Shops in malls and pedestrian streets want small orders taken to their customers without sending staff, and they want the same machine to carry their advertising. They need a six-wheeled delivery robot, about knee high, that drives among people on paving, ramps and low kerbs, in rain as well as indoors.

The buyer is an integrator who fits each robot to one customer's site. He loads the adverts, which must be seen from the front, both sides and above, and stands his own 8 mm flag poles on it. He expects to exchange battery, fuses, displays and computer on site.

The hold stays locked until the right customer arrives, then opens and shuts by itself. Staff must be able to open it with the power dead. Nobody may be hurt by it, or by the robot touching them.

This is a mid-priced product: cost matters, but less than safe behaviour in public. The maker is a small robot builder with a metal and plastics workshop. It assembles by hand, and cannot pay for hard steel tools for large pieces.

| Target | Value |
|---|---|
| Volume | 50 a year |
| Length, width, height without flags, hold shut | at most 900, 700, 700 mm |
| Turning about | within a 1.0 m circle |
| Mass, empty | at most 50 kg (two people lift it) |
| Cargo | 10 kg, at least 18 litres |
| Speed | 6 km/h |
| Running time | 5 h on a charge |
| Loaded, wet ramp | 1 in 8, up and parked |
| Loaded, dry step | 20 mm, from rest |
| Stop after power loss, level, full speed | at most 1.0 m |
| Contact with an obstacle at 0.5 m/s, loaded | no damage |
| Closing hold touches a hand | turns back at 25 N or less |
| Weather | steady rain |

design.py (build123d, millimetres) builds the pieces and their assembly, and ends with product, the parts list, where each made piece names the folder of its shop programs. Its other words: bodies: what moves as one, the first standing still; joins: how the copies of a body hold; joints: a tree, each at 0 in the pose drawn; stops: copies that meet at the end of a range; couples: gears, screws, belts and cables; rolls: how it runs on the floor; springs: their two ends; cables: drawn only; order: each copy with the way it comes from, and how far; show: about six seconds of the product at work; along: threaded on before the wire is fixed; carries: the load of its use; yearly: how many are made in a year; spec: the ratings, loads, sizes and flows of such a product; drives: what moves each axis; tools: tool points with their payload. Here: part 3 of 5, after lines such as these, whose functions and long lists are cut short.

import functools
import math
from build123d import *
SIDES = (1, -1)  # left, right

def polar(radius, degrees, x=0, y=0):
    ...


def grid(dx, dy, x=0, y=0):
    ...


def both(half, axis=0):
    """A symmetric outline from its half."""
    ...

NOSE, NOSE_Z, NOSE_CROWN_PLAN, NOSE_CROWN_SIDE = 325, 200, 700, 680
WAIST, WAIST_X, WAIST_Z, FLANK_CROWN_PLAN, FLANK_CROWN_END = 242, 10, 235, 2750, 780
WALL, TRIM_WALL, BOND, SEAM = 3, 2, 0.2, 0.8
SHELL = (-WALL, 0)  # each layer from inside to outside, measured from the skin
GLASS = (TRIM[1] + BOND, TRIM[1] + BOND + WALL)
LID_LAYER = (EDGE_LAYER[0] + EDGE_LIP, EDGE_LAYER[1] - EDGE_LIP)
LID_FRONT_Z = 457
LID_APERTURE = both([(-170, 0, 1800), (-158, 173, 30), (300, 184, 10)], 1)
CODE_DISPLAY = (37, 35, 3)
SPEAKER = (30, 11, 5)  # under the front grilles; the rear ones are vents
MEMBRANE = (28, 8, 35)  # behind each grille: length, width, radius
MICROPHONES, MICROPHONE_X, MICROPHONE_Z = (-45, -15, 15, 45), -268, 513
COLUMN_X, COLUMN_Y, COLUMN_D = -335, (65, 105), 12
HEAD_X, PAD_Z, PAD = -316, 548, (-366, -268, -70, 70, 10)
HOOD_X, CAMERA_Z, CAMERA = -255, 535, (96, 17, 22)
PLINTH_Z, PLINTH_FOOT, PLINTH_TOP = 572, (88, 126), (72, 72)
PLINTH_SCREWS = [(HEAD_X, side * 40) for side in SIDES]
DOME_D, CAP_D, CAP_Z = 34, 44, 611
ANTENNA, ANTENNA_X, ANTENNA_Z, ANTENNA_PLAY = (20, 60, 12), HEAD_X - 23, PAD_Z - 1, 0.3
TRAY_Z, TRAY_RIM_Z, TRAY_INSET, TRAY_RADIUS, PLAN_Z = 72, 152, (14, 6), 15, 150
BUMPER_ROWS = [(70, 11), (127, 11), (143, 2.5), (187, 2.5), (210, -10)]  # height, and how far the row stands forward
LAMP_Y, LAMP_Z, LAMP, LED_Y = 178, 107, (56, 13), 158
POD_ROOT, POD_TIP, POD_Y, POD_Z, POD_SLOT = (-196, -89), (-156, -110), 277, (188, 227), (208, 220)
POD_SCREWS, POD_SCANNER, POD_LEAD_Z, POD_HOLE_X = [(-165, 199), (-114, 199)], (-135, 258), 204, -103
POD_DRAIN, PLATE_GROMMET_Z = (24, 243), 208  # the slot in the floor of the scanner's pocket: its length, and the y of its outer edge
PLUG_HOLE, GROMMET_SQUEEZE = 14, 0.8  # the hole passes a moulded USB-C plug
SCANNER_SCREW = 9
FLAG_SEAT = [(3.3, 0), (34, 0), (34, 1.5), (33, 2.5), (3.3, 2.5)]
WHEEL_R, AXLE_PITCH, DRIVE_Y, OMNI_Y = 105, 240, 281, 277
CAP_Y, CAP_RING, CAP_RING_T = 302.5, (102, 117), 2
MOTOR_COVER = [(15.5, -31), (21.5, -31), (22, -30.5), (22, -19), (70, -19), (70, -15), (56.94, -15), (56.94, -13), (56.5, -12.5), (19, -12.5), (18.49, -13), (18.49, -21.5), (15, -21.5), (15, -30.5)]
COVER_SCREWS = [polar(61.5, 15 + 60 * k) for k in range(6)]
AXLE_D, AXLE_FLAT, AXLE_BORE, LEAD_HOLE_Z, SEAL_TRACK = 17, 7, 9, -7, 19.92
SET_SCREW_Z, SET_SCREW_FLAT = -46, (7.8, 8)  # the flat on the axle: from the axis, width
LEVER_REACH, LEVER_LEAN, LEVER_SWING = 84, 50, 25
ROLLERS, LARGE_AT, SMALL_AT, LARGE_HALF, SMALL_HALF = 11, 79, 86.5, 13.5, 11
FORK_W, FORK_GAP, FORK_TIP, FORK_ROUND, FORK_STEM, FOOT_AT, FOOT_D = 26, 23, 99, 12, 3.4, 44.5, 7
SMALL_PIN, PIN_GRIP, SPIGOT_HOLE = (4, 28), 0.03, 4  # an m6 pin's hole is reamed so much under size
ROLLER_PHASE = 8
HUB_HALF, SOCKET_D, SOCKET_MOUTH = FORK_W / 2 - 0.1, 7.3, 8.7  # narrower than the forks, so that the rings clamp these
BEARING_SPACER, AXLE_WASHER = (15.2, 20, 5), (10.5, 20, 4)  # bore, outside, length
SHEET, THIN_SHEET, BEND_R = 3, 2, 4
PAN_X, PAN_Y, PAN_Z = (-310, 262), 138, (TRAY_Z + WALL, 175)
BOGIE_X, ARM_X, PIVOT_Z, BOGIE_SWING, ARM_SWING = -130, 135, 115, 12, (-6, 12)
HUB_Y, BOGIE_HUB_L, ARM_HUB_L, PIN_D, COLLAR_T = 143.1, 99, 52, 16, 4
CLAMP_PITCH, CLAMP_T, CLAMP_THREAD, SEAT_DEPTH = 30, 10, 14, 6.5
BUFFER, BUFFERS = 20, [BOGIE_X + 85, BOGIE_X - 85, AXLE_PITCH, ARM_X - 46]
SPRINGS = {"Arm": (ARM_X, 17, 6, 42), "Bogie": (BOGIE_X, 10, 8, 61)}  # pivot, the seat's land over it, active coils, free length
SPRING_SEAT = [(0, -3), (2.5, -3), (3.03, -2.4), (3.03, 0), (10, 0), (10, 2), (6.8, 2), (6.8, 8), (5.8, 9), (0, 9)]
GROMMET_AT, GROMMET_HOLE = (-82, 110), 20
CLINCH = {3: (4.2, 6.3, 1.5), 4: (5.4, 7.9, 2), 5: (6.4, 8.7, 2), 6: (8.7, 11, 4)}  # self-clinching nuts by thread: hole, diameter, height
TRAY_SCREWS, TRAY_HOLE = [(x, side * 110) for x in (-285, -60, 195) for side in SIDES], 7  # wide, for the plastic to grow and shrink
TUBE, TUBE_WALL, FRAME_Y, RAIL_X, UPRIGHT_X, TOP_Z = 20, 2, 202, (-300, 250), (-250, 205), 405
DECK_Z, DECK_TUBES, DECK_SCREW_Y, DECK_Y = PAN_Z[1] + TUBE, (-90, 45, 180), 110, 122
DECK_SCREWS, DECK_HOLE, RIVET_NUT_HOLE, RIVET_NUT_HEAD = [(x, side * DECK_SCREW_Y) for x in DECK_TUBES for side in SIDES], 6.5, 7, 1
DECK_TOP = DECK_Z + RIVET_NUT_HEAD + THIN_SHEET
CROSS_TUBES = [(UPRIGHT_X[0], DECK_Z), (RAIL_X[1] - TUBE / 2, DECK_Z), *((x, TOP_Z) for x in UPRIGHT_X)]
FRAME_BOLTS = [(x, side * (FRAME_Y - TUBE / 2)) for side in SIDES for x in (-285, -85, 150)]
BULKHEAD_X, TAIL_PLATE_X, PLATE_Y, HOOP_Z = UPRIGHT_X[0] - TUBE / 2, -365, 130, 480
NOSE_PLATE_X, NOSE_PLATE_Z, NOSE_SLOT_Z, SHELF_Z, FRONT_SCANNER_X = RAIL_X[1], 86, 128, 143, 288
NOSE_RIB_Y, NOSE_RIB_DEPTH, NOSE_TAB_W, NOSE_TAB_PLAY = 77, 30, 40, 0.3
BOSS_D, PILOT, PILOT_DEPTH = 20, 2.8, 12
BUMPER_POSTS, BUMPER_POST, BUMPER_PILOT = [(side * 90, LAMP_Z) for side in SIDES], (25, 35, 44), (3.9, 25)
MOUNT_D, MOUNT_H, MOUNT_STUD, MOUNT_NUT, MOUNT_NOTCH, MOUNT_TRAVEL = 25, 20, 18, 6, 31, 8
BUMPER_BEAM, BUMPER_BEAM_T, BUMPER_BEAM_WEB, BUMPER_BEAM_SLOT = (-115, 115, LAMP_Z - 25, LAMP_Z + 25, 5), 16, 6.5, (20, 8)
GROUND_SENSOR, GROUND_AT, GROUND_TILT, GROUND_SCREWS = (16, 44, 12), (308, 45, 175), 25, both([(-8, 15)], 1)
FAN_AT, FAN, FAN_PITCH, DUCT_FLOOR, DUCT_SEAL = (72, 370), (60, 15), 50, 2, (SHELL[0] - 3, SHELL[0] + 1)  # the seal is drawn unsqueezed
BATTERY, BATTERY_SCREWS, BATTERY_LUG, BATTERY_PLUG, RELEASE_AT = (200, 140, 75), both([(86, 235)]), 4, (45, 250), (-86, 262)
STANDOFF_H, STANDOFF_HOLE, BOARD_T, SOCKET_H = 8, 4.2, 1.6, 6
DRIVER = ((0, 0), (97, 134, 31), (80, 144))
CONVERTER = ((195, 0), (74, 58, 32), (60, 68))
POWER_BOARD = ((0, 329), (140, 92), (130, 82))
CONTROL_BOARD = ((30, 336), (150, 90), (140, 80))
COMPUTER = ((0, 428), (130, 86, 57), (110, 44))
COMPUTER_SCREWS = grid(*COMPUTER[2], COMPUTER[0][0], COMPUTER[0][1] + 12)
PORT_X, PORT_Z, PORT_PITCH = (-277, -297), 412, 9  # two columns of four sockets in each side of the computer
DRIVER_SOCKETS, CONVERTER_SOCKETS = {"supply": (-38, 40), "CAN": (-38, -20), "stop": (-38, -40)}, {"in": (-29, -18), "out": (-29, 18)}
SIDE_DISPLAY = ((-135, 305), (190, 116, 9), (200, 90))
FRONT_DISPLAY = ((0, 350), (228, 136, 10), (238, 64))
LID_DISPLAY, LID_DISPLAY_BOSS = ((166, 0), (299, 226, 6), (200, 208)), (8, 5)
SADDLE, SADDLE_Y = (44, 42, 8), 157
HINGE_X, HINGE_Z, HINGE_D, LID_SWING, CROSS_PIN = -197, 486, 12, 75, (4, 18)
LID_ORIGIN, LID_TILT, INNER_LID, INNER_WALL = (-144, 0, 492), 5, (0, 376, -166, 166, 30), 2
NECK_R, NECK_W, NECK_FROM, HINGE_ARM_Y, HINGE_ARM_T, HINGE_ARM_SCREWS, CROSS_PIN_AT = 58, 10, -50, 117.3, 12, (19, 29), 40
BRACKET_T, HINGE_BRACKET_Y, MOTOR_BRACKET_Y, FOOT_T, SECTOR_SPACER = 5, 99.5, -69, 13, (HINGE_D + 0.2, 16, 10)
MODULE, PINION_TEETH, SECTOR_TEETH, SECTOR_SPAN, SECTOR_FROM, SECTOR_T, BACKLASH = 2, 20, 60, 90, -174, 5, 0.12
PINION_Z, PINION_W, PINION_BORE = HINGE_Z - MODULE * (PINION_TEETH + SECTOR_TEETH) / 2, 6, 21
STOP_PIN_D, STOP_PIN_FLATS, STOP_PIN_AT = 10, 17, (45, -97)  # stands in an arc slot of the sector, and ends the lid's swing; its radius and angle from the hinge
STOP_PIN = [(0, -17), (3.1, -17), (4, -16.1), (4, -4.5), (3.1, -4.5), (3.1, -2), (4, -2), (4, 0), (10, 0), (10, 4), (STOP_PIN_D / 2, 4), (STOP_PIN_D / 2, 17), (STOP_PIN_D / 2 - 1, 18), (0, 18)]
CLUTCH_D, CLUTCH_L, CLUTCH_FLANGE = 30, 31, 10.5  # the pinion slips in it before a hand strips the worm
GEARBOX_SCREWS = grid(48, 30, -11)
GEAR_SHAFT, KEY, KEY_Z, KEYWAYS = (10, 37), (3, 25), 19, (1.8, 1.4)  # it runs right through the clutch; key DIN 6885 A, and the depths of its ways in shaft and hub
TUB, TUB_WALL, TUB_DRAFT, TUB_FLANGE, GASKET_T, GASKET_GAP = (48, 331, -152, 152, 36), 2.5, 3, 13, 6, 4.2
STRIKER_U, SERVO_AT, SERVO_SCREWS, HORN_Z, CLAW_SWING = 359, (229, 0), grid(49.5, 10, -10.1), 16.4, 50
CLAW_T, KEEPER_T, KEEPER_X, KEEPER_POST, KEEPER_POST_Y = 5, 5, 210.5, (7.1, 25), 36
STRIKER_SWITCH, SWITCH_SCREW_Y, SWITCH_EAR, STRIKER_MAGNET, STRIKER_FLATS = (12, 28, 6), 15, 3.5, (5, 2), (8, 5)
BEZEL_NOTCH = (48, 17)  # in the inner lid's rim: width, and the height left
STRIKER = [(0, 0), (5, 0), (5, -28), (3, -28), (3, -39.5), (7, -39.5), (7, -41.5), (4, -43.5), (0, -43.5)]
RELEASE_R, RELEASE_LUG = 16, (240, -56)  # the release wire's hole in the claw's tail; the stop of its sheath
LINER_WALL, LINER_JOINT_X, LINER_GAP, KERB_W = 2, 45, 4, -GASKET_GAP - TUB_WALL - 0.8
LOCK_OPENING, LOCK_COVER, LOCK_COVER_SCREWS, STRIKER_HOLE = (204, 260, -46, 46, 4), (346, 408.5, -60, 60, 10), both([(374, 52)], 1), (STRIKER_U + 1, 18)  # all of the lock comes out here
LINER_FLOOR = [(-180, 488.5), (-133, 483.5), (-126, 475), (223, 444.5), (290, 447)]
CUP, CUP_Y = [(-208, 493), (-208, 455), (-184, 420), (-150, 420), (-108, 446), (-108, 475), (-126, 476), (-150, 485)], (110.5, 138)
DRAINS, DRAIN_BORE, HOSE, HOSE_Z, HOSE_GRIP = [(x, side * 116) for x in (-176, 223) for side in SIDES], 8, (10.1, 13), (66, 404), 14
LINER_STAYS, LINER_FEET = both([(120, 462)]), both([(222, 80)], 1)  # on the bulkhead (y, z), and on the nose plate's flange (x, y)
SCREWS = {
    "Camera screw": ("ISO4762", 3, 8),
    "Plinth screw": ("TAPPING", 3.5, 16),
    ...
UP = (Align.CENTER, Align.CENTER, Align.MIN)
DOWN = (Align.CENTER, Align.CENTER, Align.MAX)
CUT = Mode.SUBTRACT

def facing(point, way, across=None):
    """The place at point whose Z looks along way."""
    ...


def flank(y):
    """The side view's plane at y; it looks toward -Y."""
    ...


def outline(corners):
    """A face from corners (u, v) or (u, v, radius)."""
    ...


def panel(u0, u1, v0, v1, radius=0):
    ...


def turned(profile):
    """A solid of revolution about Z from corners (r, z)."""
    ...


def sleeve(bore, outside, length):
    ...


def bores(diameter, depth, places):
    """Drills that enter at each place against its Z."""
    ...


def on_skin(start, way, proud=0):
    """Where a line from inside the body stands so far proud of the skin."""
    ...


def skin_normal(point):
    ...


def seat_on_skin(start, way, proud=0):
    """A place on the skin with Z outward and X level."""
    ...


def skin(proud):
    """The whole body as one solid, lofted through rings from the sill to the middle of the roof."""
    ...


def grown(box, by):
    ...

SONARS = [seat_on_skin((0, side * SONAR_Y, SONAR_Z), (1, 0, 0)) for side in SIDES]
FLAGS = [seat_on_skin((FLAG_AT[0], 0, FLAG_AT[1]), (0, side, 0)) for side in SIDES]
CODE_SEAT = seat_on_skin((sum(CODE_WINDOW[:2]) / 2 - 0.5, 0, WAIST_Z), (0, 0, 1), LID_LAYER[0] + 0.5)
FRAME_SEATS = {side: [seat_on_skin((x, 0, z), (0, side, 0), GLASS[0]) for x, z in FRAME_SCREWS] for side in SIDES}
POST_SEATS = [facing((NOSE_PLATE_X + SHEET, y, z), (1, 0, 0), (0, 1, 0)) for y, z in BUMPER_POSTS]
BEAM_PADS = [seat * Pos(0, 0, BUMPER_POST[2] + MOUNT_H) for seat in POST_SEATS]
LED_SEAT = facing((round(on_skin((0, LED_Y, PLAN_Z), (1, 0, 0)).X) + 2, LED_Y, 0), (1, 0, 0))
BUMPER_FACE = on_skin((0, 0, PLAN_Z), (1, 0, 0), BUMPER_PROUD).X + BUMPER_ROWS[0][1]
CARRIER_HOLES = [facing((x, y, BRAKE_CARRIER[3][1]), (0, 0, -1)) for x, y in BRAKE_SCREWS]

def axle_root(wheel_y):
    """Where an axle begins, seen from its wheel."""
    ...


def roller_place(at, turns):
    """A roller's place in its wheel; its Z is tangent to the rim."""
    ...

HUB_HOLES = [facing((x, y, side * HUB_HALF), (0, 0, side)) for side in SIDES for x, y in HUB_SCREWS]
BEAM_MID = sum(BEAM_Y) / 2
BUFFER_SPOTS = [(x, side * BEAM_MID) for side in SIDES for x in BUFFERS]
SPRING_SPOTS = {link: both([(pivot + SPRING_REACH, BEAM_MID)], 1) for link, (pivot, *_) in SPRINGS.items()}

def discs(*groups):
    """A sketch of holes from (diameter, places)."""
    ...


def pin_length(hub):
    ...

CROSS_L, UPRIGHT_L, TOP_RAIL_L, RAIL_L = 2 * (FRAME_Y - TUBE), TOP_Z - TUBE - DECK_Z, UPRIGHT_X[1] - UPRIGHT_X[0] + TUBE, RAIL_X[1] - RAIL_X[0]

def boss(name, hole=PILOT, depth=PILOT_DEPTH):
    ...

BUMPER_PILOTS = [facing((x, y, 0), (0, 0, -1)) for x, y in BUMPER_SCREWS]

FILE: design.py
def make_bumper_boss():
    """A flat bar on edge; the rubber mount screws into its end."""
    with BuildPart() as piece:
        Box(*BUMPER_POST, align=UP)
        add(bores(*BUMPER_PILOT, BUMPER_PILOTS), mode=CUT)
        add(bores(6, MOUNT_STUD + 4, [Pos(0, 0, BUMPER_POST[2])]), mode=CUT)  # M6
    return piece.part


def make_hatch_boss():
    return boss("hatch", 4.5, 60)


# ---------------------------------------------------------------- tub, lid, lid drive and lock

LID_FLOOR = Pos(*LID_ORIGIN) * Rot(0, LID_TILT, 0)
HINGE = Plane(origin=(HINGE_X, 0, HINGE_Z), x_dir=(1, 0, 0), z_dir=(0, -1, 0)).location
GEARBOX = facing((HINGE_X, MOTOR_BRACKET_Y, PINION_Z), (0, -1, 0), (0, 0, 1))


def in_lid(u, v, w):
    return (LID_FLOOR * Pos(u, v, w)).position


def tub_form(wall):
    """The tub's room with all that lies over its flange, or the same grown by the wall."""
    rim = Plane(LID_FLOOR * Pos(0, 0, -GASKET_GAP - wall))
    rear, front = in_lid(TUB[0], 0, -GASKET_GAP), in_lid(TUB[1], 0, -GASKET_GAP)
    floor, mouth = DECK_TOP + TUB_WALL - wall, (rear.Z + front.Z) / 2
    with BuildPart() as form:
        for z in (floor, rear.Z + 5):
            with BuildSketch(Plane.XY.offset(z)):
                add(panel(*grown((rear.X, front.X, *TUB[2:]), wall + (z - mouth) * math.tan(math.radians(TUB_DRAFT)))))
        loft()
        fillet(form.edges().group_by(Axis.Z)[0], 16 + wall)
        with BuildSketch(rim):
            add(panel(*grown(TUB, 40)[:4]))
        extrude(amount=50)
        fillet([e for e in form.edges() if abs(rim.to_local_coords(e.center()).Z) < 0.01 and abs(e.center().Y) < TUB[3] + 10 and rear.X - 10 < e.center().X < front.X + 10], 5 - wall)
    return form.part


def tub_outline():
    return grown((in_lid(TUB[0], 0, 0).X, in_lid(TUB[1], 0, 0).X, *TUB[2:]), TUB_FLANGE)


def make_cargo_tub():
    with BuildPart() as tub:
        extrude(panel(*tub_outline()), amount=CAP_Z)
        add(tub_form(TUB_WALL), mode=Mode.INTERSECT)
        add(tub_form(0), mode=CUT)
        add(bores(DECK_HOLE, 20, [Pos(DECK_TUBES[1], side * DECK_SCREW_Y, DECK_Z + 10) for side in SIDES]), mode=CUT)
    return tub.part


SPIGOT_Z, WIRE_Z = HOSE_Z[1] - HOSE_GRIP, TOP_Z + SHEET + HORN_Z + CLAW_T / 2
SPIGOTS = [facing((x, y, SPIGOT_Z), (0, 0, -1)) for x, y in DRAINS]
SHEATH_STOP = facing((RELEASE_LUG[0], RELEASE_LUG[1] - 5, WIRE_Z), (0, -1, 0))
LINER_HOLES = [*(facing((BULKHEAD_X, y, z), (-1, 0, 0)) for y, z in LINER_STAYS), *(facing((x, y, TOP_Z + SHEET), (0, 0, -1)) for x, y in LINER_FEET)]
LOCK_COVER_HOLES = [LID_FLOOR * Pos(u, v, KERB_W) for u, v in LOCK_COVER_SCREWS]


def liner_plan(wall):
    """What lies inside the lid's opening and over the liner's floor, or the same grown by the wall."""
    with BuildPart() as room:
        with BuildSketch():
            add(outline(LID_APERTURE))
            offset(amount=wall + 0.1)
        extrude(amount=CAP_Z)
        with BuildSketch(Plane.XZ):
            add(outline([*((x, z - wall) for x, z in LINER_FLOOR), (LINER_FLOOR[-1][0], CAP_Z), (LINER_FLOOR[0][0], CAP_Z)]))
        extrude(amount=WAIST, both=True, mode=Mode.INTERSECT)
    return room.part


def cups(wall):
    """One round each goose neck."""
    with BuildPart() as pair:
        with BuildSketch(*[flank(side * sum(CUP_Y) / 2) for side in SIDES]):
            add(outline(CUP))
            if wall:
                offset(amount=wall)
            else:
                add(panel(CUP[0][0], CUP[4][0], CUP[1][1], CAP_Z))
        extrude(amount=(CUP_Y[1] - CUP_Y[0]) / 2 + wall, both=True)
    return pair.part


@functools.cache
def liner():
    """Its wall is bonded under the lid surround, and its kerb stands under the tub's flange; four hoses drain it."""
    mouth, low = grown(tub_outline(), LINER_GAP - TUB_FLANGE), LINER_FLOOR[3][1] - LINER_WALL
    with BuildPart() as lip:  # behind the visor's upper edge
        with BuildSketch(Plane.XY.offset(low - 1)):
            add(panel(UPRIGHT_X[1], NOSE, -WAIST, WAIST))
        extrude(amount=LID_FRONT_Z - low)
        add(skin(SHELL[0]), mode=CUT)
    with BuildPart() as room:
        add(liner_plan(0))
        add(lip.part, mode=CUT)
    with BuildPart() as kerbs:
        with BuildSketch():
            add([panel(*grown(mouth, LINER_WALL)), panel(*grown(LOCK_OPENING, LINER_WALL))])
        extrude(amount=CAP_Z)
        add(liner_plan(LINER_WALL / 2), mode=Mode.INTERSECT)
        split(bisect_by=Plane(LID_FLOOR).offset(KERB_W), keep=Keep.BOTTOM)
    with BuildPart() as piece:
        add(liner_plan(LINER_WALL))
        add(skin(SHELL[1]), mode=Mode.INTERSECT)
        add(cups(LINER_WALL))
        add(bores(COLUMN_D, HINGE_X - BULKHEAD_X, LINER_HOLES[:2]) + bores(COLUMN_D, low - TOP_Z, LINER_HOLES[2:]))
        add(bores(HOSE[0] - 0.1, low + 1 - SPIGOT_Z, SPIGOTS) + bores(HOSE[1], low + 1 - TOP_Z - SHEET, [Pos(x, y, low + 1.5) for x, y in DRAINS]))
        with Locations((*RELEASE_LUG, WIRE_Z - 5)):
            Box(10, 10, low + 8 - WIRE_Z, align=UP)
        add([room.part, cups(0)], mode=CUT)
        add([kerbs.part, *bores(COLUMN_D - 1, PILOT_DEPTH + LINER_WALL, LOCK_COVER_HOLES)])
        with BuildSketch():
            add([panel(*mouth), panel(*LOCK_OPENING), discs((DRAIN_BORE, DRAINS))])
        extrude(amount=CAP_Z, mode=CUT)
        with BuildSketch(flank(-CUP_Y[1])):  # the hinge shaft, and on the left the lid's cable
            add(panel(HINGE_X - 30, HINGE_X + 9, HINGE_Z - 9, HINGE_Z + 30, 8))
        extrude(amount=-2 * WAIST, mode=CUT)
        add(bores(PILOT, PILOT_DEPTH, LINER_HOLES + LOCK_COVER_HOLES) + bores(4.2, 7, [SHEATH_STOP]) + bores(2, 11, [SHEATH_STOP]), mode=CUT)
    return piece.part


def liner_half(keep):
    """The halves are bonded at a rib under each gutter."""
    top = in_lid(LINER_JOINT_X - LID_ORIGIN[0], 0, -16.5).Z
    with BuildPart() as half:
        add(liner())
        with Locations(*[(LINER_JOINT_X, side * (TUB[3] + LINER_GAP + 12), top) for side in SIDES]):
            Box(12, 22, 8, align=DOWN)
        split(bisect_by=Plane.YZ.offset(LINER_JOINT_X), keep=keep)
    return half.part


def make_rear_liner():
    return liner_half(Keep.BOTTOM)


def make_front_liner():
    return liner_half(Keep.TOP)


def make_lock_cover():
    """Lies on a kerb of the liner, under the shut lid."""
    with BuildPart() as plate:
        with BuildSketch():
            add(panel(*LOCK_COVER))
            add(discs((STRIKER_HOLE[1], [(STRIKER_HOLE[0], 0)]), (4, LOCK_COVER_SCREWS)), mode=CUT)
        extrude(amount=THIN_SHEET)
    return plate.part


def make_lid_gasket():
    """Soft EPDM foam: 30 percent of squeeze takes 5 kPa, or 40 N in all."""
    with BuildPart() as gasket:
        with BuildSketch():
            add(panel(*grown(TUB, TUB_FLANGE - 0.5)))
            add(panel(*grown(TUB, 5.5)), mode=CUT)
        extrude(amount=GASKET_T)
    return gasket.part


def inner_lid_form(under):
    with BuildPart() as form:
        for w in (under, 70 + under):
            with BuildSketch(Plane.XY.offset(w)):
                add(panel(*grown(INNER_LID, w / 20 - under)))
        loft()
        fillet(form.edges().group_by(Axis.Z)[0], 5 - under)
    return form.part


def make_inner_lid():
    """A tray whose rim is trimmed to the lid skin, and bonded to it."""
    with BuildPart() as tray:
        add(inner_lid_form(0))
        add(inner_lid_form(INNER_WALL), mode=CUT)
        add(LID_FLOOR.inverse() * skin(LID_LAYER[0] - BOND), mode=Mode.INTERSECT)
        extrude(discs((4.5, LID_SCREWS), (3.4, LID_DISPLAY_SCREWS), (PLUG_HOLE, [LID_LEAD])), amount=INNER_WALL + 0.5, mode=CUT)
        with Locations((INNER_LID[1], 0, BEZEL_NOTCH[1])):
            Box(20, BEZEL_NOTCH[0], 30, align=UP, mode=CUT)
    return tray.part


LID_SCREWS = [*((u, side * HINGE_ARM_Y) for side in SIDES for u in HINGE_ARM_SCREWS), (STRIKER_U, 0)]
LID_DISPLAY_SCREWS = grid(*LID_DISPLAY[2], *LID_DISPLAY[0])
LID_LEAD, EDGE_LEAD = (18, 134), (-158.5, 127)  # the display's cable (u, v), and the sensing edge's (x, y)


def make_lid_carrier():
    """Takes the hinge arms, the display and the striker."""
    with BuildPart() as carrier:
        with BuildSketch():
            add(outline(both([(5, 127, 5), (300, 127, 20), (STRIKER_U + 9, 20, 10)], 1)))
            add(outline(both([(45, 50, 20), (155, 85, 20)], 1)), mode=CUT)
            add(panel(175, 290, -95, 95, 20), mode=CUT)
            add(discs((4.5, LID_SCREWS), (3.4, LID_DISPLAY_SCREWS)), mode=CUT)
        extrude(amount=SHEET)
    return carrier.part


HINGE_FOOT = Location((LID_ORIGIN[0] - HINGE_X, LID_ORIGIN[2] - HINGE_Z, 0), (0, 0, -LID_TILT))
HINGE_ARM_HOLES = [HINGE_FOOT * facing((u, 0, 0), (0, 1, 0)) for u in HINGE_ARM_SCREWS]
CROSS_PIN_HOLE = facing((*polar(12, CROSS_PIN_AT), 0), (*polar(1, CROSS_PIN_AT), 0))


def make_hinge_arm():
    """A goose neck: it reaches the lid from under the deck, round the edge of the opening."""
    with BuildPart() as arm:
        with BuildSketch():
            SlotArc(Edge.make_circle(NECK_R, start_angle=NECK_FROM, end_angle=0), NECK_W)
            SlotCenterPoint(polar(NECK_R / 2, NECK_FROM), polar(NECK_R, NECK_FROM), NECK_W + 2)
            Circle(9.5)
            with Locations(HINGE_FOOT * Pos(18, -FOOT_T / 2)):
                RectangleRounded(31, FOOT_T, 1)
            for amount in (5, -5):  # rounds the inside corners
                offset(amount=amount)
            Circle(HINGE_D / 2, mode=CUT)
        extrude(amount=HINGE_ARM_T / 2, both=True)
        add(bores(4, FOOT_T + 1, HINGE_ARM_HOLES), mode=CUT)  # M4
        add(bores(CROSS_PIN[0] - PIN_GRIP, 24, [CROSS_PIN_HOLE]), mode=CUT)
    return arm.part


HINGE_HALF = HINGE_ARM_Y + HINGE_ARM_T / 2 + 0.7
HINGE_SHAFT = both([(0, HINGE_HALF), (HINGE_D / 2 - 0.6, HINGE_HALF), (HINGE_D / 2 - 0.04, HINGE_HALF - 0.6)], 1)


def make_hinge_shaft():
    with BuildPart() as shaft:
        add(turned(HINGE_SHAFT))
        with Locations(*[(0, 0, side * HINGE_ARM_Y) for side in SIDES]):
            Cylinder(CROSS_PIN[0] / 2, 2 * HINGE_D, rotation=(0, 90, 0), mode=CUT)
    return shaft.part


def bracket(lower):
    with BuildPart() as plate:
        with BuildSketch():
            add(outline([(HINGE_X + 10, HINGE_Z + 10, 9), (HINGE_X - 12, HINGE_Z + 10, 9), (BULKHEAD_X, HOOP_Z - 10), (BULKHEAD_X, TOP_Z), (BULKHEAD_X + TUBE, TOP_Z), *lower]))
            add(discs((HINGE_D + 2, [(HINGE_X, HINGE_Z)])), mode=CUT)
        extrude(amount=BRACKET_T)
    return plate.part


def make_hinge_bracket():
    return bracket([(HINGE_X + 10, HINGE_Z - 10, 9)])


def make_motor_bracket():
    with BuildPart() as plate:
        add(bracket([(BULKHEAD_X + TUBE, TOP_Z - TUBE), (HINGE_X - 24, PINION_Z - 45, 6), (HINGE_X + 25, PINION_Z - 45, 6), (HINGE_X + 25, PINION_Z + 24, 20)]))
        with Locations((HINGE_X, PINION_Z, BRACKET_T)):
            Hole(8)
            with Locations(*[(v, u) for u, v in GEARBOX_SCREWS]):
                CounterSinkHole(2.25, 4.5, counter_sink_angle=90)
        with Locations(polar(*STOP_PIN_AT, HINGE_X, HINGE_Z)):
            Hole(4.1)
    return plate.part


def make_stop_pin():
    """A nut draws its collar against the bracket. With the shaft, it bears a push of 100 N on the open lid's edge."""
    with BuildPart() as pin:
        add(turned(STOP_PIN))
        with GridLocations(0, STOP_PIN_FLATS + 10, 1, 2):
            Box(STOP_PIN_FLATS, 10, STOP_PIN[9][1], align=UP, mode=CUT)
    return pin.part

def teeth_face(teeth, count):
    """So many involute teeth of a 20 degree wheel, the first on +X; fewer than all are closed to the centre."""
    pitch = MODULE * teeth / 2
    base, root, tip = pitch * math.cos(math.radians(20)), pitch - 1.25 * MODULE, pitch + MODULE

    def unwound(radius):
        angle = math.acos(min(base / radius, 1))
        return math.tan(angle) - angle

    def point(radius, tooth, side):
        half = (math.pi * MODULE / 2 - BACKLASH) / (2 * pitch) + unwound(pitch) - unwound(radius) + (0.4 / root if radius == root else 0)
        return polar(radius, 360 * tooth / teeth + side * math.degrees(half))

    with BuildSketch() as face:
        with BuildLine():
            for k in range(count):
                for side in SIDES:
                    foot = max(base, root + 0.8)
                    Line(point(root, k, side), point(foot, k, side))
                    ThreePointArc(point(foot, k, side), point(pitch, k, side), point(tip, k, side))
                Line(point(tip, k, -1), point(tip, k, 1))
                if k + 1 < count or count == teeth:
                    Line(point(root, k, 1), point(root, k + 1, -1))
            if count < teeth:
                Polyline(point(root, count - 1, 1), (0, 0), point(root, 0, -1))
        make_face()
    return face.sketch


def make_lid_sector():
    reach, shut = STOP_PIN_AT[0], STOP_PIN_AT[1] - SECTOR_FROM
    with BuildPart() as sector:
        with BuildSketch():
            add(teeth_face(SECTOR_TEETH, SECTOR_SPAN * SECTOR_TEETH // 360 + 1))
            Circle(HINGE_D / 2 + 5)
            add(outline([(0, 0), (0, -5), (reach + 11, -15, 6), (reach + 12, 0)]))
            Circle(HINGE_D / 2, mode=CUT)
            SlotArc(Edge.make_circle(reach, start_angle=shut - LID_SWING + 0.3, end_angle=shut + 1), STOP_PIN_D + 0.6, mode=CUT)
        extrude(amount=SECTOR_T)
    return sector.part


def make_sector_spacer():
    return sleeve(*SECTOR_SPACER)


def make_lid_pinion():
    with BuildPart() as pinion:
        extrude(teeth_face(PINION_TEETH, PINION_TEETH), amount=PINION_W, dir=(0, 0, 1))
        Hole(PINION_BORE / 2)  # runs on the clutch's bush
    return pinion.part


def make_striker():
    with BuildPart() as striker:
        add(turned(STRIKER))
        Cylinder(2, 10, align=DOWN, mode=CUT)  # M4
        with GridLocations(0, STRIKER_FLATS[0] + 10, 1, 2):
            Box(10, 10, STRIKER_FLATS[1], align=DOWN, mode=CUT)
        with Locations((0, 0, STRIKER[-1][1])):
            Cylinder(STRIKER_MAGNET[0] / 2 + 0.05, STRIKER_MAGNET[1], align=UP, mode=CUT)
    return striker.part


NECK_AT = in_lid(STRIKER_U, 0, -35) - Vector(*SERVO_AT)
CLAW_R, CLAW_AT = math.hypot(NECK_AT.X, NECK_AT.Y), math.degrees(math.atan2(NECK_AT.Y, NECK_AT.X))


def make_lock_claw():
    with BuildPart() as claw:
        with BuildSketch():
            add(outline([(-RELEASE_R - 5, -7, 5), (CLAW_R + 14, -13, 8), (CLAW_R + 14, 4.5, 1.5), (10, 4.5), (-RELEASE_R - 5, 8, 5)]))
            SlotArc(Edge.make_circle(CLAW_R, start_angle=0, end_angle=40), 9, mode=CUT)
            add(discs((3.4, [(7, 0), (-7, 0), (-RELEASE_R, 0)])), mode=CUT)
        extrude(amount=CLAW_T)
    return claw.part


def make_lock_keeper():
    """Bridges the claw, so that a pull on the lid goes into the frame and not into the servo."""
    with BuildPart() as keeper:
        with BuildSketch():
            add(panel(-20, 7.5, -KEEPER_POST_Y - 7, KEEPER_POST_Y + 7, 5))
            with Locations((5, 0)):
                SlotCenterToCenter(10, 18, mode=CUT)
            add(discs((5, both([(0, KEEPER_POST_Y)], 1))), mode=CUT)
        extrude(amount=KEEPER_T)
    return keeper.part


# ---------------------------------------------------------------- boards


def bare_board(size, pitch):
    with BuildPart() as board:
        with BuildSketch():
            Rectangle(*size)
            with GridLocations(*pitch, 2, 2):
                Circle(1.6, mode=CUT)
        extrude(amount=BOARD_T)
    return board.part


def make_power_board():
    return bare_board(*POWER_BOARD[1:])


def make_control_board():
    return bare_board(*CONTROL_BOARD[1:])


# ---------------------------------------------------------------- bought units


def cased(size, pitch, fins=0, sockets=()):
    """A module with four ears."""
    with BuildPart() as unit:
        Box(*size, align=UP)
        if fins:
            with Locations((0, 0, size[2])):
                with GridLocations(0, 6, 1, fins):
                    Box(size[0] / 2, 3.5, 16, mode=CUT)
                with Locations(*sockets):
                    Box(12, 18, SOCKET_H, align=UP)
                    Box(9, 15, SOCKET_H, align=UP, mode=CUT)
        with GridLocations(*pitch, 2, 2):
            Box(11, 11, BOARD_T, align=UP)
            Cylinder(1.7, 2 * BOARD_T, mode=CUT)
    return unit.part


def make_wheel_driver():
    return cased(*DRIVER[1:], 12, DRIVER_SOCKETS.values())


def make_converter():
    return cased(*CONVERTER[1:], 8, CONVERTER_SOCKETS.values())


def make_side_display():
    return cased(*SIDE_DISPLAY[1:])


def make_front_display():
    return cased(*FRONT_DISPLAY[1:])


def make_lid_display():
    """From its back, on which it has four tapped bosses."""
    _, size, pitch = LID_DISPLAY
    with BuildPart() as display:
        Box(*size, align=UP)
        with Locations(*[(u, v, -LID_DISPLAY_BOSS[1]) for u, v in grid(*pitch)]):
            Cylinder(LID_DISPLAY_BOSS[0] / 2, LID_DISPLAY_BOSS[1], align=UP)
            Cylinder(1.5, LID_DISPLAY_BOSS[1] + 1, align=UP, mode=CUT)  # M3
    return display.part


def block(*size):
    with BuildPart() as unit:
        Box(*size, align=UP)
    return unit.part


def make_code_display():
    return block(*CODE_DISPLAY)


def make_microphone_array():
    return block(104, 11, BOARD_T)


def make_antenna():
    return block(*ANTENNA)


def make_computer():
    middle, size, _ = COMPUTER
    with BuildPart() as computer:
        Box(*size, align=UP)
        with Locations((0, -8, size[2])):
            with GridLocations(8, 0, 14, 1):
                Box(5, size[1], 24, mode=CUT)
        with Locations(*[(y - middle[0], z - middle[1]) for y, z in COMPUTER_SCREWS]):
            Cylinder(2, 9, align=UP, mode=CUT)
        with Locations(*[(side * size[0] / 2, PORT_Z + row * PORT_PITCH - middle[1], BULKHEAD_X - SHEET - x) for side in SIDES for row in range(4) for x in PORT_X]):
            Box(2 * SOCKET_H, 6, 13, mode=CUT)
    return computer.part


def make_battery():
    """From its rear face's lower edge; a screw through each of its two lugs keeps it in."""
    length, width, height = BATTERY
    y, z = BATTERY_SCREWS[0][0], BATTERY_SCREWS[0][1] - DECK_Z - THIN_SHEET
    with BuildPart() as battery:
        with BuildSketch(Plane.YZ.offset(-BATTERY_LUG)):
            add(panel(-width / 2, width / 2, 0, height, 6))
        extrude(amount=length)
        chamfer(battery.faces().sort_by(Axis.X)[-1].edges(), 4)
        with BuildSketch(Plane.YZ):
            add(panel(-y - 8, y + 8, z - 12, z + 12, 4))
            add(discs((4.5, both([(y, z)]))), mode=CUT)
        extrude(amount=-BATTERY_LUG)
        with BuildSketch(Plane.XY.offset(20)):  # grip
            add(panel(-26, 0, -12, 60, 6))
            add(panel(-20, -4, -5, 53, 3), mode=CUT)
        extrude(amount=10)
        with Locations((0, BATTERY_PLUG[0], BATTERY_PLUG[1] - DECK_Z - THIN_SHEET)):
            Box(8, 16, 8.2, mode=CUT)
    return battery.part


def make_battery_plug():
    with BuildPart() as plug:
        Box(22, 14, 16, align=UP)
        Box(16, 8.2, 7.5, align=DOWN)
    return plug.part


def make_ground_sensor():
    """From the middle of its upper front edge."""
    length, width, height = GROUND_SENSOR
    with BuildPart() as sensor:
        extrude(panel(-length, 0, -width / 2, width / 2, 2), amount=-height)
        add(bores(3, 6, [Pos(*at) for at in GROUND_SCREWS]) + bores(7, 0.6, [facing((0, side * 6, -height / 2), (1, 0, 0)) for side in SIDES]), mode=CUT)
    return sensor.part


def make_striker_switch():
    width, length, height = STRIKER_SWITCH
    with BuildPart() as switch:
        with BuildSketch():
            add(panel(-width / 2, width / 2, -width / 2, length - width / 2, 1))
            add(discs((3.2, [(0, SWITCH_SCREW_Y)])), mode=CUT)
        extrude(amount=height)
        with Locations((0, SWITCH_SCREW_Y, SWITCH_EAR)):
            Cylinder(3.25, height, align=UP, mode=CUT)
    return switch.part


def make_release_barrel():
    return turned([(1.55, -20), (3, -20), (3, 0), (5, 0), (5, 3), (1.55, 3)])


def make_release_knob():
    return turned([(0, -18), (1.5, -18), (1.5, 3.5), (3, 3.5), (3, 10), (8, 10, 1), (8, 15, 2), (0, 15)])


def make_socket_cap():
    return turned([(8, 0), (10.5, 0), (10.5, 8, 2), (0, 8), (0, 6), (8, 6)])


def make_grille_membrane():
    """As it lies under the shoulder's curve."""
    length, width, radius = MEMBRANE
    with BuildPart() as membrane:
        with Locations(facing((-length / 2, 0, -radius), (1, 0, 0), (0, 0, -1))):
            add(sleeve(2 * radius - 0.2, 2 * radius, length))
        Box(length, width, 4, mode=Mode.INTERSECT)
    return membrane.part


def make_fan():
    with BuildPart() as fan:
        with BuildSketch():
            RectangleRounded(FAN[0], FAN[0], 4)
            Circle(FAN[0] / 2 - 2, mode=CUT)
            Circle(13)
            with PolarLocations(20, 7):
                Rectangle(19, 2, rotation=20)
            with GridLocations(FAN_PITCH, FAN_PITCH, 2, 2):
                Circle(2.2, mode=CUT)
        extrude(amount=FAN[1])
    return fan.part


def make_speaker():
    """The adhesive pad on its front takes the shell's curve."""
    length, width, height = SPEAKER
    with BuildPart() as speaker:
        Box(length, width, height, align=UP)
        with Locations((0, 0, 24)):
            Cylinder(24, 2 * length, rotation=(0, -90, 0), mode=Mode.INTERSECT)
    return speaker.part


def make_cable_saddle():
    width, height, length = SADDLE
    with BuildPart() as saddle:
        with BuildSketch(Plane.YZ):
            add(panel(-width / 2, width / 2, 0, height))
            add(panel(2 - width / 2, width / 2 - 2, 2, height - 2, 2), mode=CUT)
        extrude(amount=length / 2, both=True)
    return saddle.part


CLUTCH_SET_SCREW = facing((CLUTCH_D / 2, 0, 4.5), (1, 0, 0))


def make_clutch_hub():
    bore, neck = GEAR_SHAFT[0] / 2 + 0.01, CLUTCH_FLANGE + PINION_W - 0.2
    with BuildPart() as hub:
        add(turned([(bore, 0), (CLUTCH_D / 2, 0), (CLUTCH_D / 2, CLUTCH_FLANGE), (PINION_BORE / 2 - 0.03, CLUTCH_FLANGE), (PINION_BORE / 2 - 0.03, neck), (10, neck), (10, CLUTCH_L), (bore, CLUTCH_L)]))
        add(bores(4, 13, [CLUTCH_SET_SCREW]), mode=CUT)
        extrude(panel(0, GEAR_SHAFT[0] / 2 + KEYWAYS[1], -KEY[0] / 2 - 0.01, KEY[0] / 2 + 0.01), amount=CLUTCH_L, mode=CUT)
    return hub.part


def make_lid_motor():
    """The mounting face lies on z = 0, the motor toward -X."""
    with BuildPart() as motor:
        extrude(panel(-40, 18, -20, 20, 3), amount=-33)
        with Locations(facing((-40, 0, -16.5), (-1, 0, 0))):
            Cylinder(15.75, 60, align=UP)
        Cylinder(7.5, 1, align=UP)
        add(bores(GEAR_SHAFT[0] + 0.1, 40, [Pos(0, 0, 2)]) + bores(4, 8, [Pos(u, v) for u, v in GEARBOX_SCREWS]), mode=CUT)
    return motor.part


KEY_SEAT = facing((GEAR_SHAFT[0] / 2 - KEYWAYS[0], 0, KEY_Z), (1, 0, 0), (0, 0, 1))


def make_clutch_key():
    with BuildPart() as key:
        with BuildSketch():
            SlotOverall(KEY[1], KEY[0])
        extrude(amount=KEY[0])
    return key.part


def make_lid_motor_shaft():
    radius, end = GEAR_SHAFT[0] / 2, GEAR_SHAFT[1]
    with BuildPart() as shaft:
        add(turned([(0, -33), (radius, -33), (radius, end - 0.5), (radius - 0.5, end), (0, end)]))
        with Locations(KEY_SEAT):
            add(make_clutch_key(), mode=CUT)
    return shaft.part


def make_lock_servo():
    with BuildPart() as servo:
        with BuildSketch(Plane.XY.offset(-26.7)):
            add(panel(-30.3, 10.1, -10, 10, 1))
        extrude(amount=36.7)
        with BuildSketch():
            add(panel(-38.1, 17.9, -9, 9, 1))
            add(discs((3.4, SERVO_SCREWS)), mode=CUT)  # its eyelets
        extrude(amount=2.5)
        Cylinder(6.5, 11.6, align=UP)
        add(bores(6, 6, [Pos(0, 0, 11.6)]), mode=CUT)
    return servo.part


def make_servo_horn():
    with BuildPart() as horn:
        add(turned([(0, 5.7), (2.95, 5.7), (2.95, 12), (4.5, 12), (4.5, HORN_Z - 3), (10, HORN_Z - 3), (10, HORN_Z), (0, HORN_Z)]))
        add(bores(3, 3, [Pos(side * 7, 0, HORN_Z) for side in SIDES]), mode=CUT)
    return horn.part


def make_stop_button():
    with BuildPart() as body:
        add(turned([(0, -19), (11, -19), (11, 0), (14.75, 0), (14.75, 11, 1.2), (9.15, 11), (9.15, 3), (0, 3)]))
    return body.part


def make_stop_contacts():
    with BuildPart() as contacts:
        with Locations((0, 0, -19)):
            Box(20, 38, 28, align=DOWN)
    return contacts.part


def make_stop_head():
    return turned([(0, 8), (9, 8), (9, 20), (20, 20, 1.5), (20, 39, 9), (0, 39)])


def make_main_switch():
    return turned([(0, -26), (10, -26), (10, 0), (12, 0), (11.5, 2.5), (8, 2.5), (7, 5), (0, 5)])


def make_charge_socket():
    return turned([(0, -12), (5, -12), (5, -7.5), (8, -7.5), (8, -2.5), (9.5, -2.5), (9.5, 0), (8, 0), (8, 11.5), (6.6, 11.5), (6.6, 1), (0, 1)])


def make_lamp_led():
    return turned([(0, 0), (2.9, 0), (2.9, 1), (2.5, 1), (2.5, 8.6, 2.4), (0, 8.6)])


def make_buffer():
    return turned([(0, -BUFFER), (BUFFER / 2, -BUFFER, 1), (BUFFER / 2, 0), (3, 0), (3, 10), (0, 10)])


def make_bumper_mount():  # its two steel plates are drawn in one with the rubber
    return turned([(0, -MOUNT_STUD), (3, -MOUNT_STUD), (3, 0), (MOUNT_D / 2, 0), (MOUNT_D / 2, MOUNT_H), (3, MOUNT_H), (3, MOUNT_H - MOUNT_NUT), (0, MOUNT_H - MOUNT_NUT)])


def grommet(hole, sheet, bore=PLUG_HOLE):
    neck, face = hole / 2, sheet / 2
    return turned(both([(bore / 2, face + 2.5), (neck + 1.2, face + 2.5), (neck + 1.2, face), (neck, face)], 1))


def make_pod_grommet():
    """Drawn unsqueezed: the shell's hole closes it on the lead."""
    return grommet(PLUG_HOLE + 2 * GROMMET_SQUEEZE, WALL, 3)


def make_grommet():
    return grommet(GROMMET_HOLE, SHEET)


def make_plate_grommet():
    return grommet(GROMMET_HOLE, THIN_SHEET)


def make_shaft_seal():
    return turned([(14.5, 0), (15, 0.7), (15, 7), (13.8, 7), (13.8, 2), (11.8, 2), (11.8, 6.6), (11.2, 6.6), (SEAL_TRACK / 2, 5), (11.2, 2), (11.2, 0)])


def bush(bore, length):
    """A flanged plain bush; the flange lies on z = 0."""
    return turned([(bore / 2, 1), (bore / 2 + 4, 1), (bore / 2 + 4, 0), (bore / 2 + 1, 0), (bore / 2 + 1, 1 - length), (bore / 2, 1 - length)])


def make_circlip():
    with BuildPart() as clip:
        add(sleeve(27.5, 33.7, 1.2))
        with Locations((0, -15, 0)):
            Box(6.6, 10, 4, mode=CUT)
    return clip.part


def clinch_nut(d):
    hole, body, height = CLINCH[d]
    return turned([(d / 2, -0.9), (hole / 2, -0.9), (hole / 2, 0), (body / 2, 0), (body / 2, height), (d / 2, height)])


def make_rivet_nut():  # without the collar that setting folds up behind the wall
    return turned([(2.5, -12), (RIVET_NUT_HOLE / 2, -12), (RIVET_NUT_HOLE / 2, 0), (5, 0), (5, RIVET_NUT_HEAD), (2.8, RIVET_NUT_HEAD), (2.8, -6.5), (2.5, -6.5)])


def dowel(diameter, length):
    tip = diameter / 10
    return turned([(0, 0), (diameter / 2 - tip, 0), (diameter / 2, tip), (diameter / 2, length - tip), (diameter / 2 - tip, length), (0, length)])


@functools.cache
def screw(kind, d, length):
    """The head bears on z = 0, or is flush there if it is countersunk."""
    head = {
        "ISO4762": [(d / 2, 0), (0.75 * d + 0.5, 0), (0.75 * d + 0.5, 0.9 * d), (0.7 * d + 0.3, d), (0, d)],
        "ISO7380": [(d / 2, 0), (0.95 * d, 0), (0.95 * d, 0.1 * d), (0.8 * d, 0.33 * d), (0.4 * d, 0.55 * d), (0, 0.55 * d)],
        "ISO10642": [(d / 2, -0.62 * d), (1.12 * d, 0), (0, 0)],
        "ISO4026": [(d / 2, 0), (0, 0)],
        "TAPPING": [(d / 2, 0), (0.95 * d, 0), (0.95 * d, 0.48 * d), (0.63 * d, 0.83 * d), (0, 0.83 * d)],
    }[kind]
    point = [(0.1 * d, -length), (d / 2, 0.8 * d - length)] if kind == "TAPPING" else [(0.39 * d, -length), (d / 2, 0.11 * d - length)]
    with BuildPart() as piece:
        add(turned([(0, -length), *point, *head]))
        with BuildSketch(Plane.XY.offset(head[-1][1])):
            RegularPolygon(0.33 * d, 6)
        extrude(amount=-0.35 * d, mode=CUT)
    return piece.part


def nut(d, across, height, collar=0):
    with BuildPart() as piece:
        with BuildSketch():
            RegularPolygon(across / 2, 6, major_radius=False)
        extrude(amount=height)
        if collar:
            Cylinder(across / 2 - 0.6, height + collar, align=UP)
        Hole(d / 2)
    return piece.part


# ---------------------------------------------------------------- where the copies stand

HERE = [Pos()]
OVER = Rot(180, 0, 0)


def each(places, *within):
    return [place * inner for place in places for inner in within]


def level(spots, z):
    return [Pos(x, y, z) for x, y in spots]


def outboard(x, y, z):
    """Left and right, with Z outward and X down."""
    return [facing((x, side * y, z), (0, side, 0), (0, 0, -1)) for side in SIDES]


def upright(x, y, z, way=1):
    """On a plate that stands across the robot, with Z forward or aft and Y up."""
    return facing((x, y, z), (way, 0, 0), (0, way, 0))


def screw_on_skin(start, way, proud, head):
    """A screw along way whose head bears on that face of the skin with its edge; a negative head lies inside."""
    point = on_skin(start, way, proud)
    out = Vector(way) * math.copysign(1, head)
    return facing(point + out * abs(head) / 2 * math.tan(math.radians(skin_normal(point).get_angle(Vector(way)))), out)


DRIVES = outboard(0, DRIVE_Y, WHEEL_R)
STUBS = outboard(AXLE_PITCH, OMNI_Y, WHEEL_R) + outboard(-AXLE_PITCH, OMNI_Y, WHEEL_R)
OMNIS = each(STUBS, Rot(0, 0, ROLLER_PHASE))
AXLE_XS = (0, AXLE_PITCH, -AXLE_PITCH)
CAPS = [place for x in AXLE_XS for place in outboard(x, CAP_Y, WHEEL_R)]
CLAMPS = [Pos(x, side * BEAM_MID, WHEEL_R - AXLE_FLAT - CLAMP_T) for x in AXLE_XS for side in SIDES]
LARGE_ROLLERS = each(OMNIS, *(roller_place(LARGE_AT, k + 0.5) for k in range(ROLLERS)))
SMALL_ROLLERS = each(OMNIS, *(roller_place(SMALL_AT, k) for k in range(ROLLERS)))
PIVOTS = outboard(BOGIE_X, PAN_Y, PIVOT_Z) + outboard(ARM_X, PAN_Y, PIVOT_Z)
HUBS = each(PIVOTS, Pos(0, 0, HUB_Y - PAN_Y))
HUB_LENGTHS = 2 * [BOGIE_HUB_L] + 2 * [ARM_HUB_L]
PIVOT_CAPS = [pivot * Pos(0, 0, pin_length(hub)) for pivot, hub in zip(PIVOTS, HUB_LENGTHS)]
FLANGE_Z, MODULE_Z = PAN_Z[1] - SHEET, PAN_Z[0] + STANDOFF_H
SPRING_FEET = {link: level(SPRING_SPOTS[link], PIVOT_Z + land) for link, (_, land, *_) in SPRINGS.items()}
POWER = upright(BULKHEAD_X - STANDOFF_H, *POWER_BOARD[0], -1)
CONTROL = upright(BULKHEAD_X - SHEET + STANDOFF_H, *CONTROL_BOARD[0])
SIDE_SCREENS = each(outboard(SIDE_DISPLAY[0][0], FRAME_Y + THIN_SHEET, SIDE_DISPLAY[0][1]), Rot(0, 0, 90))
FRONT_SCREEN = upright(NOSE_PLATE_X + SHEET, *FRONT_DISPLAY[0])
LID_SCREEN = LID_FLOOR * Pos(*LID_DISPLAY[0], INNER_WALL + SHEET + LID_DISPLAY_BOSS[1])
STEREO = upright(HOOD_X - CAMERA[2] - 1, 0, CAMERA_Z)
FAN_SEAT = upright(TAIL_PLATE_X, *FAN_AT, -1)
SCANNERS = [*(Pos(POD_SCANNER[0], side * POD_SCANNER[1], POD_Z[0] + WALL) for side in SIDES), Pos(FRONT_SCANNER_X, 0, SHELF_Z + SHEET)]
LAMPS = each([Pos(0, 0, LAMP_Z)], Pos(), OVER)
PINION = GEARBOX * Rot(0, 0, 180 / PINION_TEETH - 90)
HORN = Pos(*SERVO_AT, TOP_Z + SHEET) * Rot(0, 0, CLAW_AT)
CLUTCH = PINION * Pos(0, 0, BRACKET_T + 0.5)
SPACER_Z = BRACKET_T - MOTOR_BRACKET_Y + 1.3
KEEPER_Z = TOP_Z + KEEPER_POST[1]
TUB_SCREWS, OUTER_DECK_SCREWS = DECK_SCREWS[2:4], DECK_SCREWS[:2] + DECK_SCREWS[4:]
ENCODER = Pos(0, 0, -3.6) * Rot(0, 0, 200)

PLACES = {
    "Camera plinth": [Pos(HEAD_X, 0, PAD_Z)],
    "Panoramic camera": [Pos(HEAD_X, 0, PLINTH_Z + 1.5)],
    "Stereo camera": [STEREO],
    "Camera screw": each([STEREO], *(Pos(side * 22.5, 0, -WALL) * OVER for side in SIDES)),
    "Plinth screw": [screw_on_skin((x, y, WAIST_Z), (0, 0, 1), SHELL[0], -6.6) for x, y in PLINTH_SCREWS],
    "Hump screw": [Pos(COLUMN_X, side * y, HOOP_Z - SHEET) * OVER for side in SIDES for y in COLUMN_Y],
    "Microphone array": [upright(MICROPHONE_X, 0, MICROPHONE_Z, -1)],
    "Code display": [CODE_SEAT],
    "Lamp lens": LAMPS,
    "Lamp LED": each(LAMPS, LED_SEAT * Pos(0, 0, -1)),
    "Bumper bar": [Pos(BUMPER_FACE, 0, 0)],
    "Bumper switch": [Pos(BUMPER_FACE, 0, 0)],
    "Bumper boss": POST_SEATS,
    "Bumper mount": each(POST_SEATS, Pos(0, 0, BUMPER_POST[2])),
    "Bumper beam screw": each(BEAM_PADS, Pos(0, 0, BUMPER_BEAM_WEB)),
    "Scanner window": [Pos(BUMPER_FACE - BUMPER_ROWS[0][1] + BUMPER_ROWS[2][1], 0, 0)],
    "Sonar": SONARS,
    "Scanner": SCANNERS,
    "Scanner screw": each(SCANNERS, *(Pos(side * SCANNER_SCREW, 0, -WALL) * OVER for side in SIDES)),
    "Pod screw": [screw_on_skin((x, 0, z), (0, side, 0), SHELL[0], -6.6) for side in SIDES for x, z in POD_SCREWS],
    "Flag seat": FLAGS,
    "Flag holder": each(FLAGS, Pos(0, 0, FLAG_SEAT[-1][1])),
    "Flag washer": each(FLAGS, Pos(0, 0, -WALL - 0.06) * OVER),
    "Flag screw": each(FLAGS, Pos(0, 0, -WALL - 1.66) * OVER),
    "Window frame screw": each(FRAME_SEATS[1] + FRAME_SEATS[-1], Pos(0, 0, 0.06)),
    "Frame screw pad": each(FRAME_SEATS[1] + FRAME_SEATS[-1], Pos(0, 0, SHELL[0] - GLASS[0] - 0.06) * OVER),
    "Hub cap": CAPS,
    "Reflector ring": each(CAPS, Pos(0, 0, 1.7)),
    **dict.fromkeys(("Tyre", "Motor axle", "Motor stator", "Motor rotor", "Motor shell", "Motor cover", "Parking brake", "Brake seal", "Brake rotor", "Brake carrier"), DRIVES),
    "Brake lever": [wheel * Rot(0, 0, 180 - side * LEVER_LEAN) for wheel, side in zip(DRIVES, SIDES)],
    "Brake screw": each(DRIVES, *each(CARRIER_HOLES, Pos(0, 0, -0.02))),
    "Carrier screw": each(DRIVES, facing((SET_SCREW_FLAT[0] + SCREWS["Carrier screw"][2], 0, SET_SCREW_Z), (1, 0, 0))),
    "Cover screw": each(DRIVES, *each(level(COVER_SCREWS, MOTOR_COVER[4][1]), OVER)),
    "Axle sleeve": each(DRIVES, Pos(0, 0, axle_root(DRIVE_Y) - 1)),
    "Lead sleeve": each(DRIVES, facing((-6.5, 0, LEAD_HOLE_Z), (-1, 0, 0))),
    "Encoder ring": each(DRIVES, Pos(0, 0, -12.5)),
    "Encoder board": each(DRIVES, ENCODER),
    "Shaft seal": each(DRIVES, Pos(0, 0, -23.5) * OVER),
    **dict.fromkeys(("Shell bearing inner", "Shell bearing outer"), each(DRIVES, Pos(0, 0, 6))),
    **dict.fromkeys(("Cover bearing inner", "Cover bearing outer"), each(DRIVES, Pos(0, 0, -21.5))),
    **dict.fromkeys(("Large roller", "Large core", "Large roller pin"), LARGE_ROLLERS),
    **dict.fromkeys(("Small roller", "Small core"), SMALL_ROLLERS),
    "Small roller pin": each(SMALL_ROLLERS, Pos(0, 0, -SMALL_PIN[1] / 2)),
    "Roller fork": each(OMNIS, *(Rot(0, 0, 360 * k / ROLLERS) for k in range(ROLLERS))),
    "Omni hub": OMNIS,
    "Fork ring": each(OMNIS, Pos(0, 0, FORK_W / 2), Pos(0, 0, -FORK_W / 2 - SHEET)),
    "Fork ring screw": each(OMNIS, *each(HUB_HOLES, Pos(0, 0, FORK_W / 2 - HUB_HALF + SHEET))),
    **dict.fromkeys(("Omni bearing inner", "Omni bearing outer"), each(STUBS, Pos(0, 0, -13), Pos(0, 0, 1))),
    "Stub axle": STUBS,
    "Bearing spacer": each(STUBS, Pos(0, 0, -4)),
    **dict.fromkeys(("Circlip", "Axle washer"), each(STUBS, Pos(0, 0, 10))),
    "Axle nut": each(STUBS, Pos(0, 0, 10 + AXLE_WASHER[2])),
    "Cross bar": [facing((x, 0, PIVOT_Z), (0, 1, 0)) for x in (BOGIE_X, ARM_X)],
    "Bogie pin": PIVOTS[:2],
    "Arm pin": PIVOTS[2:],
    "Bogie hub": HUBS[:2],
    "Arm hub": HUBS[2:],
    "Pivot bush": [hub * end for hub, length in zip(HUBS, HUB_LENGTHS) for end in (OVER, Pos(0, 0, length))],
    "Pivot cap": PIVOT_CAPS,
    "Pivot screw": each(PIVOT_CAPS, Pos(0, 0, 5.42)),
    "Bogie beam": [Pos(BOGIE_X, 0, PIVOT_Z) * flank(side * BEAM_MID).location for side in SIDES],
    "Front arm": [Pos(ARM_X, 0, PIVOT_Z) * flank(side * BEAM_MID).location for side in SIDES],
    "Axle clamp": CLAMPS,
    "Clamp screw": each(CLAMPS, *(Pos(side * CLAMP_PITCH / 2, 0) * OVER for side in SIDES)),
    "Buffer": level(BUFFER_SPOTS, FLANGE_Z),
    "Buffer nut": level(BUFFER_SPOTS, PAN_Z[1]),
    **{f"{link} spring": each(feet, Pos(0, 0, SPRING_SEAT[5][1])) for link, feet in SPRING_FEET.items()},
    "Spring seat": SPRING_FEET["Arm"] + SPRING_FEET["Bogie"] + each(level(SPRING_SPOTS["Arm"] + SPRING_SPOTS["Bogie"], FLANGE_Z), OVER),
    "Grommet": outboard(GROMMET_AT[0], PAN_Y - SHEET / 2, GROMMET_AT[1]),
    "Plate grommet": outboard(POD_SCANNER[0], FRAME_Y + THIN_SHEET / 2, PLATE_GROMMET_Z),
    "Pod grommet": [seat_on_skin((POD_SCANNER[0], 0, POD_LEAD_Z), (0, side, 0), -WALL / 2) for side in SIDES],
    "Clinch nut": each(level(FRAME_BOLTS, FLANGE_Z), OVER),
    "Frame bolt": level(FRAME_BOLTS, PAN_Z[1] + TUBE_WALL),
    "Tray nut": level(TRAY_SCREWS, PAN_Z[0] + SHEET),
    "Tray washer": each(level(TRAY_SCREWS, TRAY_Z), OVER),
    "Tray screw": each(level(TRAY_SCREWS, TRAY_Z - 1), OVER),
    "Lower rail": [Pos(RAIL_X[0], side * (FRAME_Y - TUBE / 2), DECK_Z - TUBE / 2) for side in SIDES],
    "Top rail": [Pos(BULKHEAD_X, side * (FRAME_Y - TUBE / 2), TOP_Z - TUBE / 2) for side in SIDES],
    "Upright": [Pos(x, side * (FRAME_Y - TUBE / 2), DECK_Z) * Rot(0, -90, 0) for side in SIDES for x in UPRIGHT_X],
    "Cross tube": [Pos(x, -CROSS_L / 2, top - TUBE / 2) * Rot(0, 0, 90) for x, top in CROSS_TUBES],
    "Deck tube": [Pos(x, -CROSS_L / 2, DECK_Z - TUBE / 2) * Rot(0, 0, 90) for x in DECK_TUBES],
    "Deck": [Pos(0, 0, DECK_TOP - THIN_SHEET)],
    "Rivet nut": level(DECK_SCREWS, DECK_Z),
    "Deck screw": level(OUTER_DECK_SCREWS, DECK_TOP),
    "Sealing washer": level(TUB_SCREWS, DECK_TOP + TUB_WALL),
    "Tub screw": level(TUB_SCREWS, DECK_TOP + TUB_WALL + 2),
    "Side plate": [flank(FRAME_Y + THIN_SHEET).location, flank(-FRAME_Y).location],
    "Bulkhead": [upright(BULKHEAD_X - SHEET, 0, 0)],
    "Nose rib": [Pos(NOSE_PLATE_X, 0) * flank(side * NOSE_RIB_Y + SHEET / 2).location for side in SIDES],
    "Scanner shelf": [Pos(0, 0, SHELF_Z)],
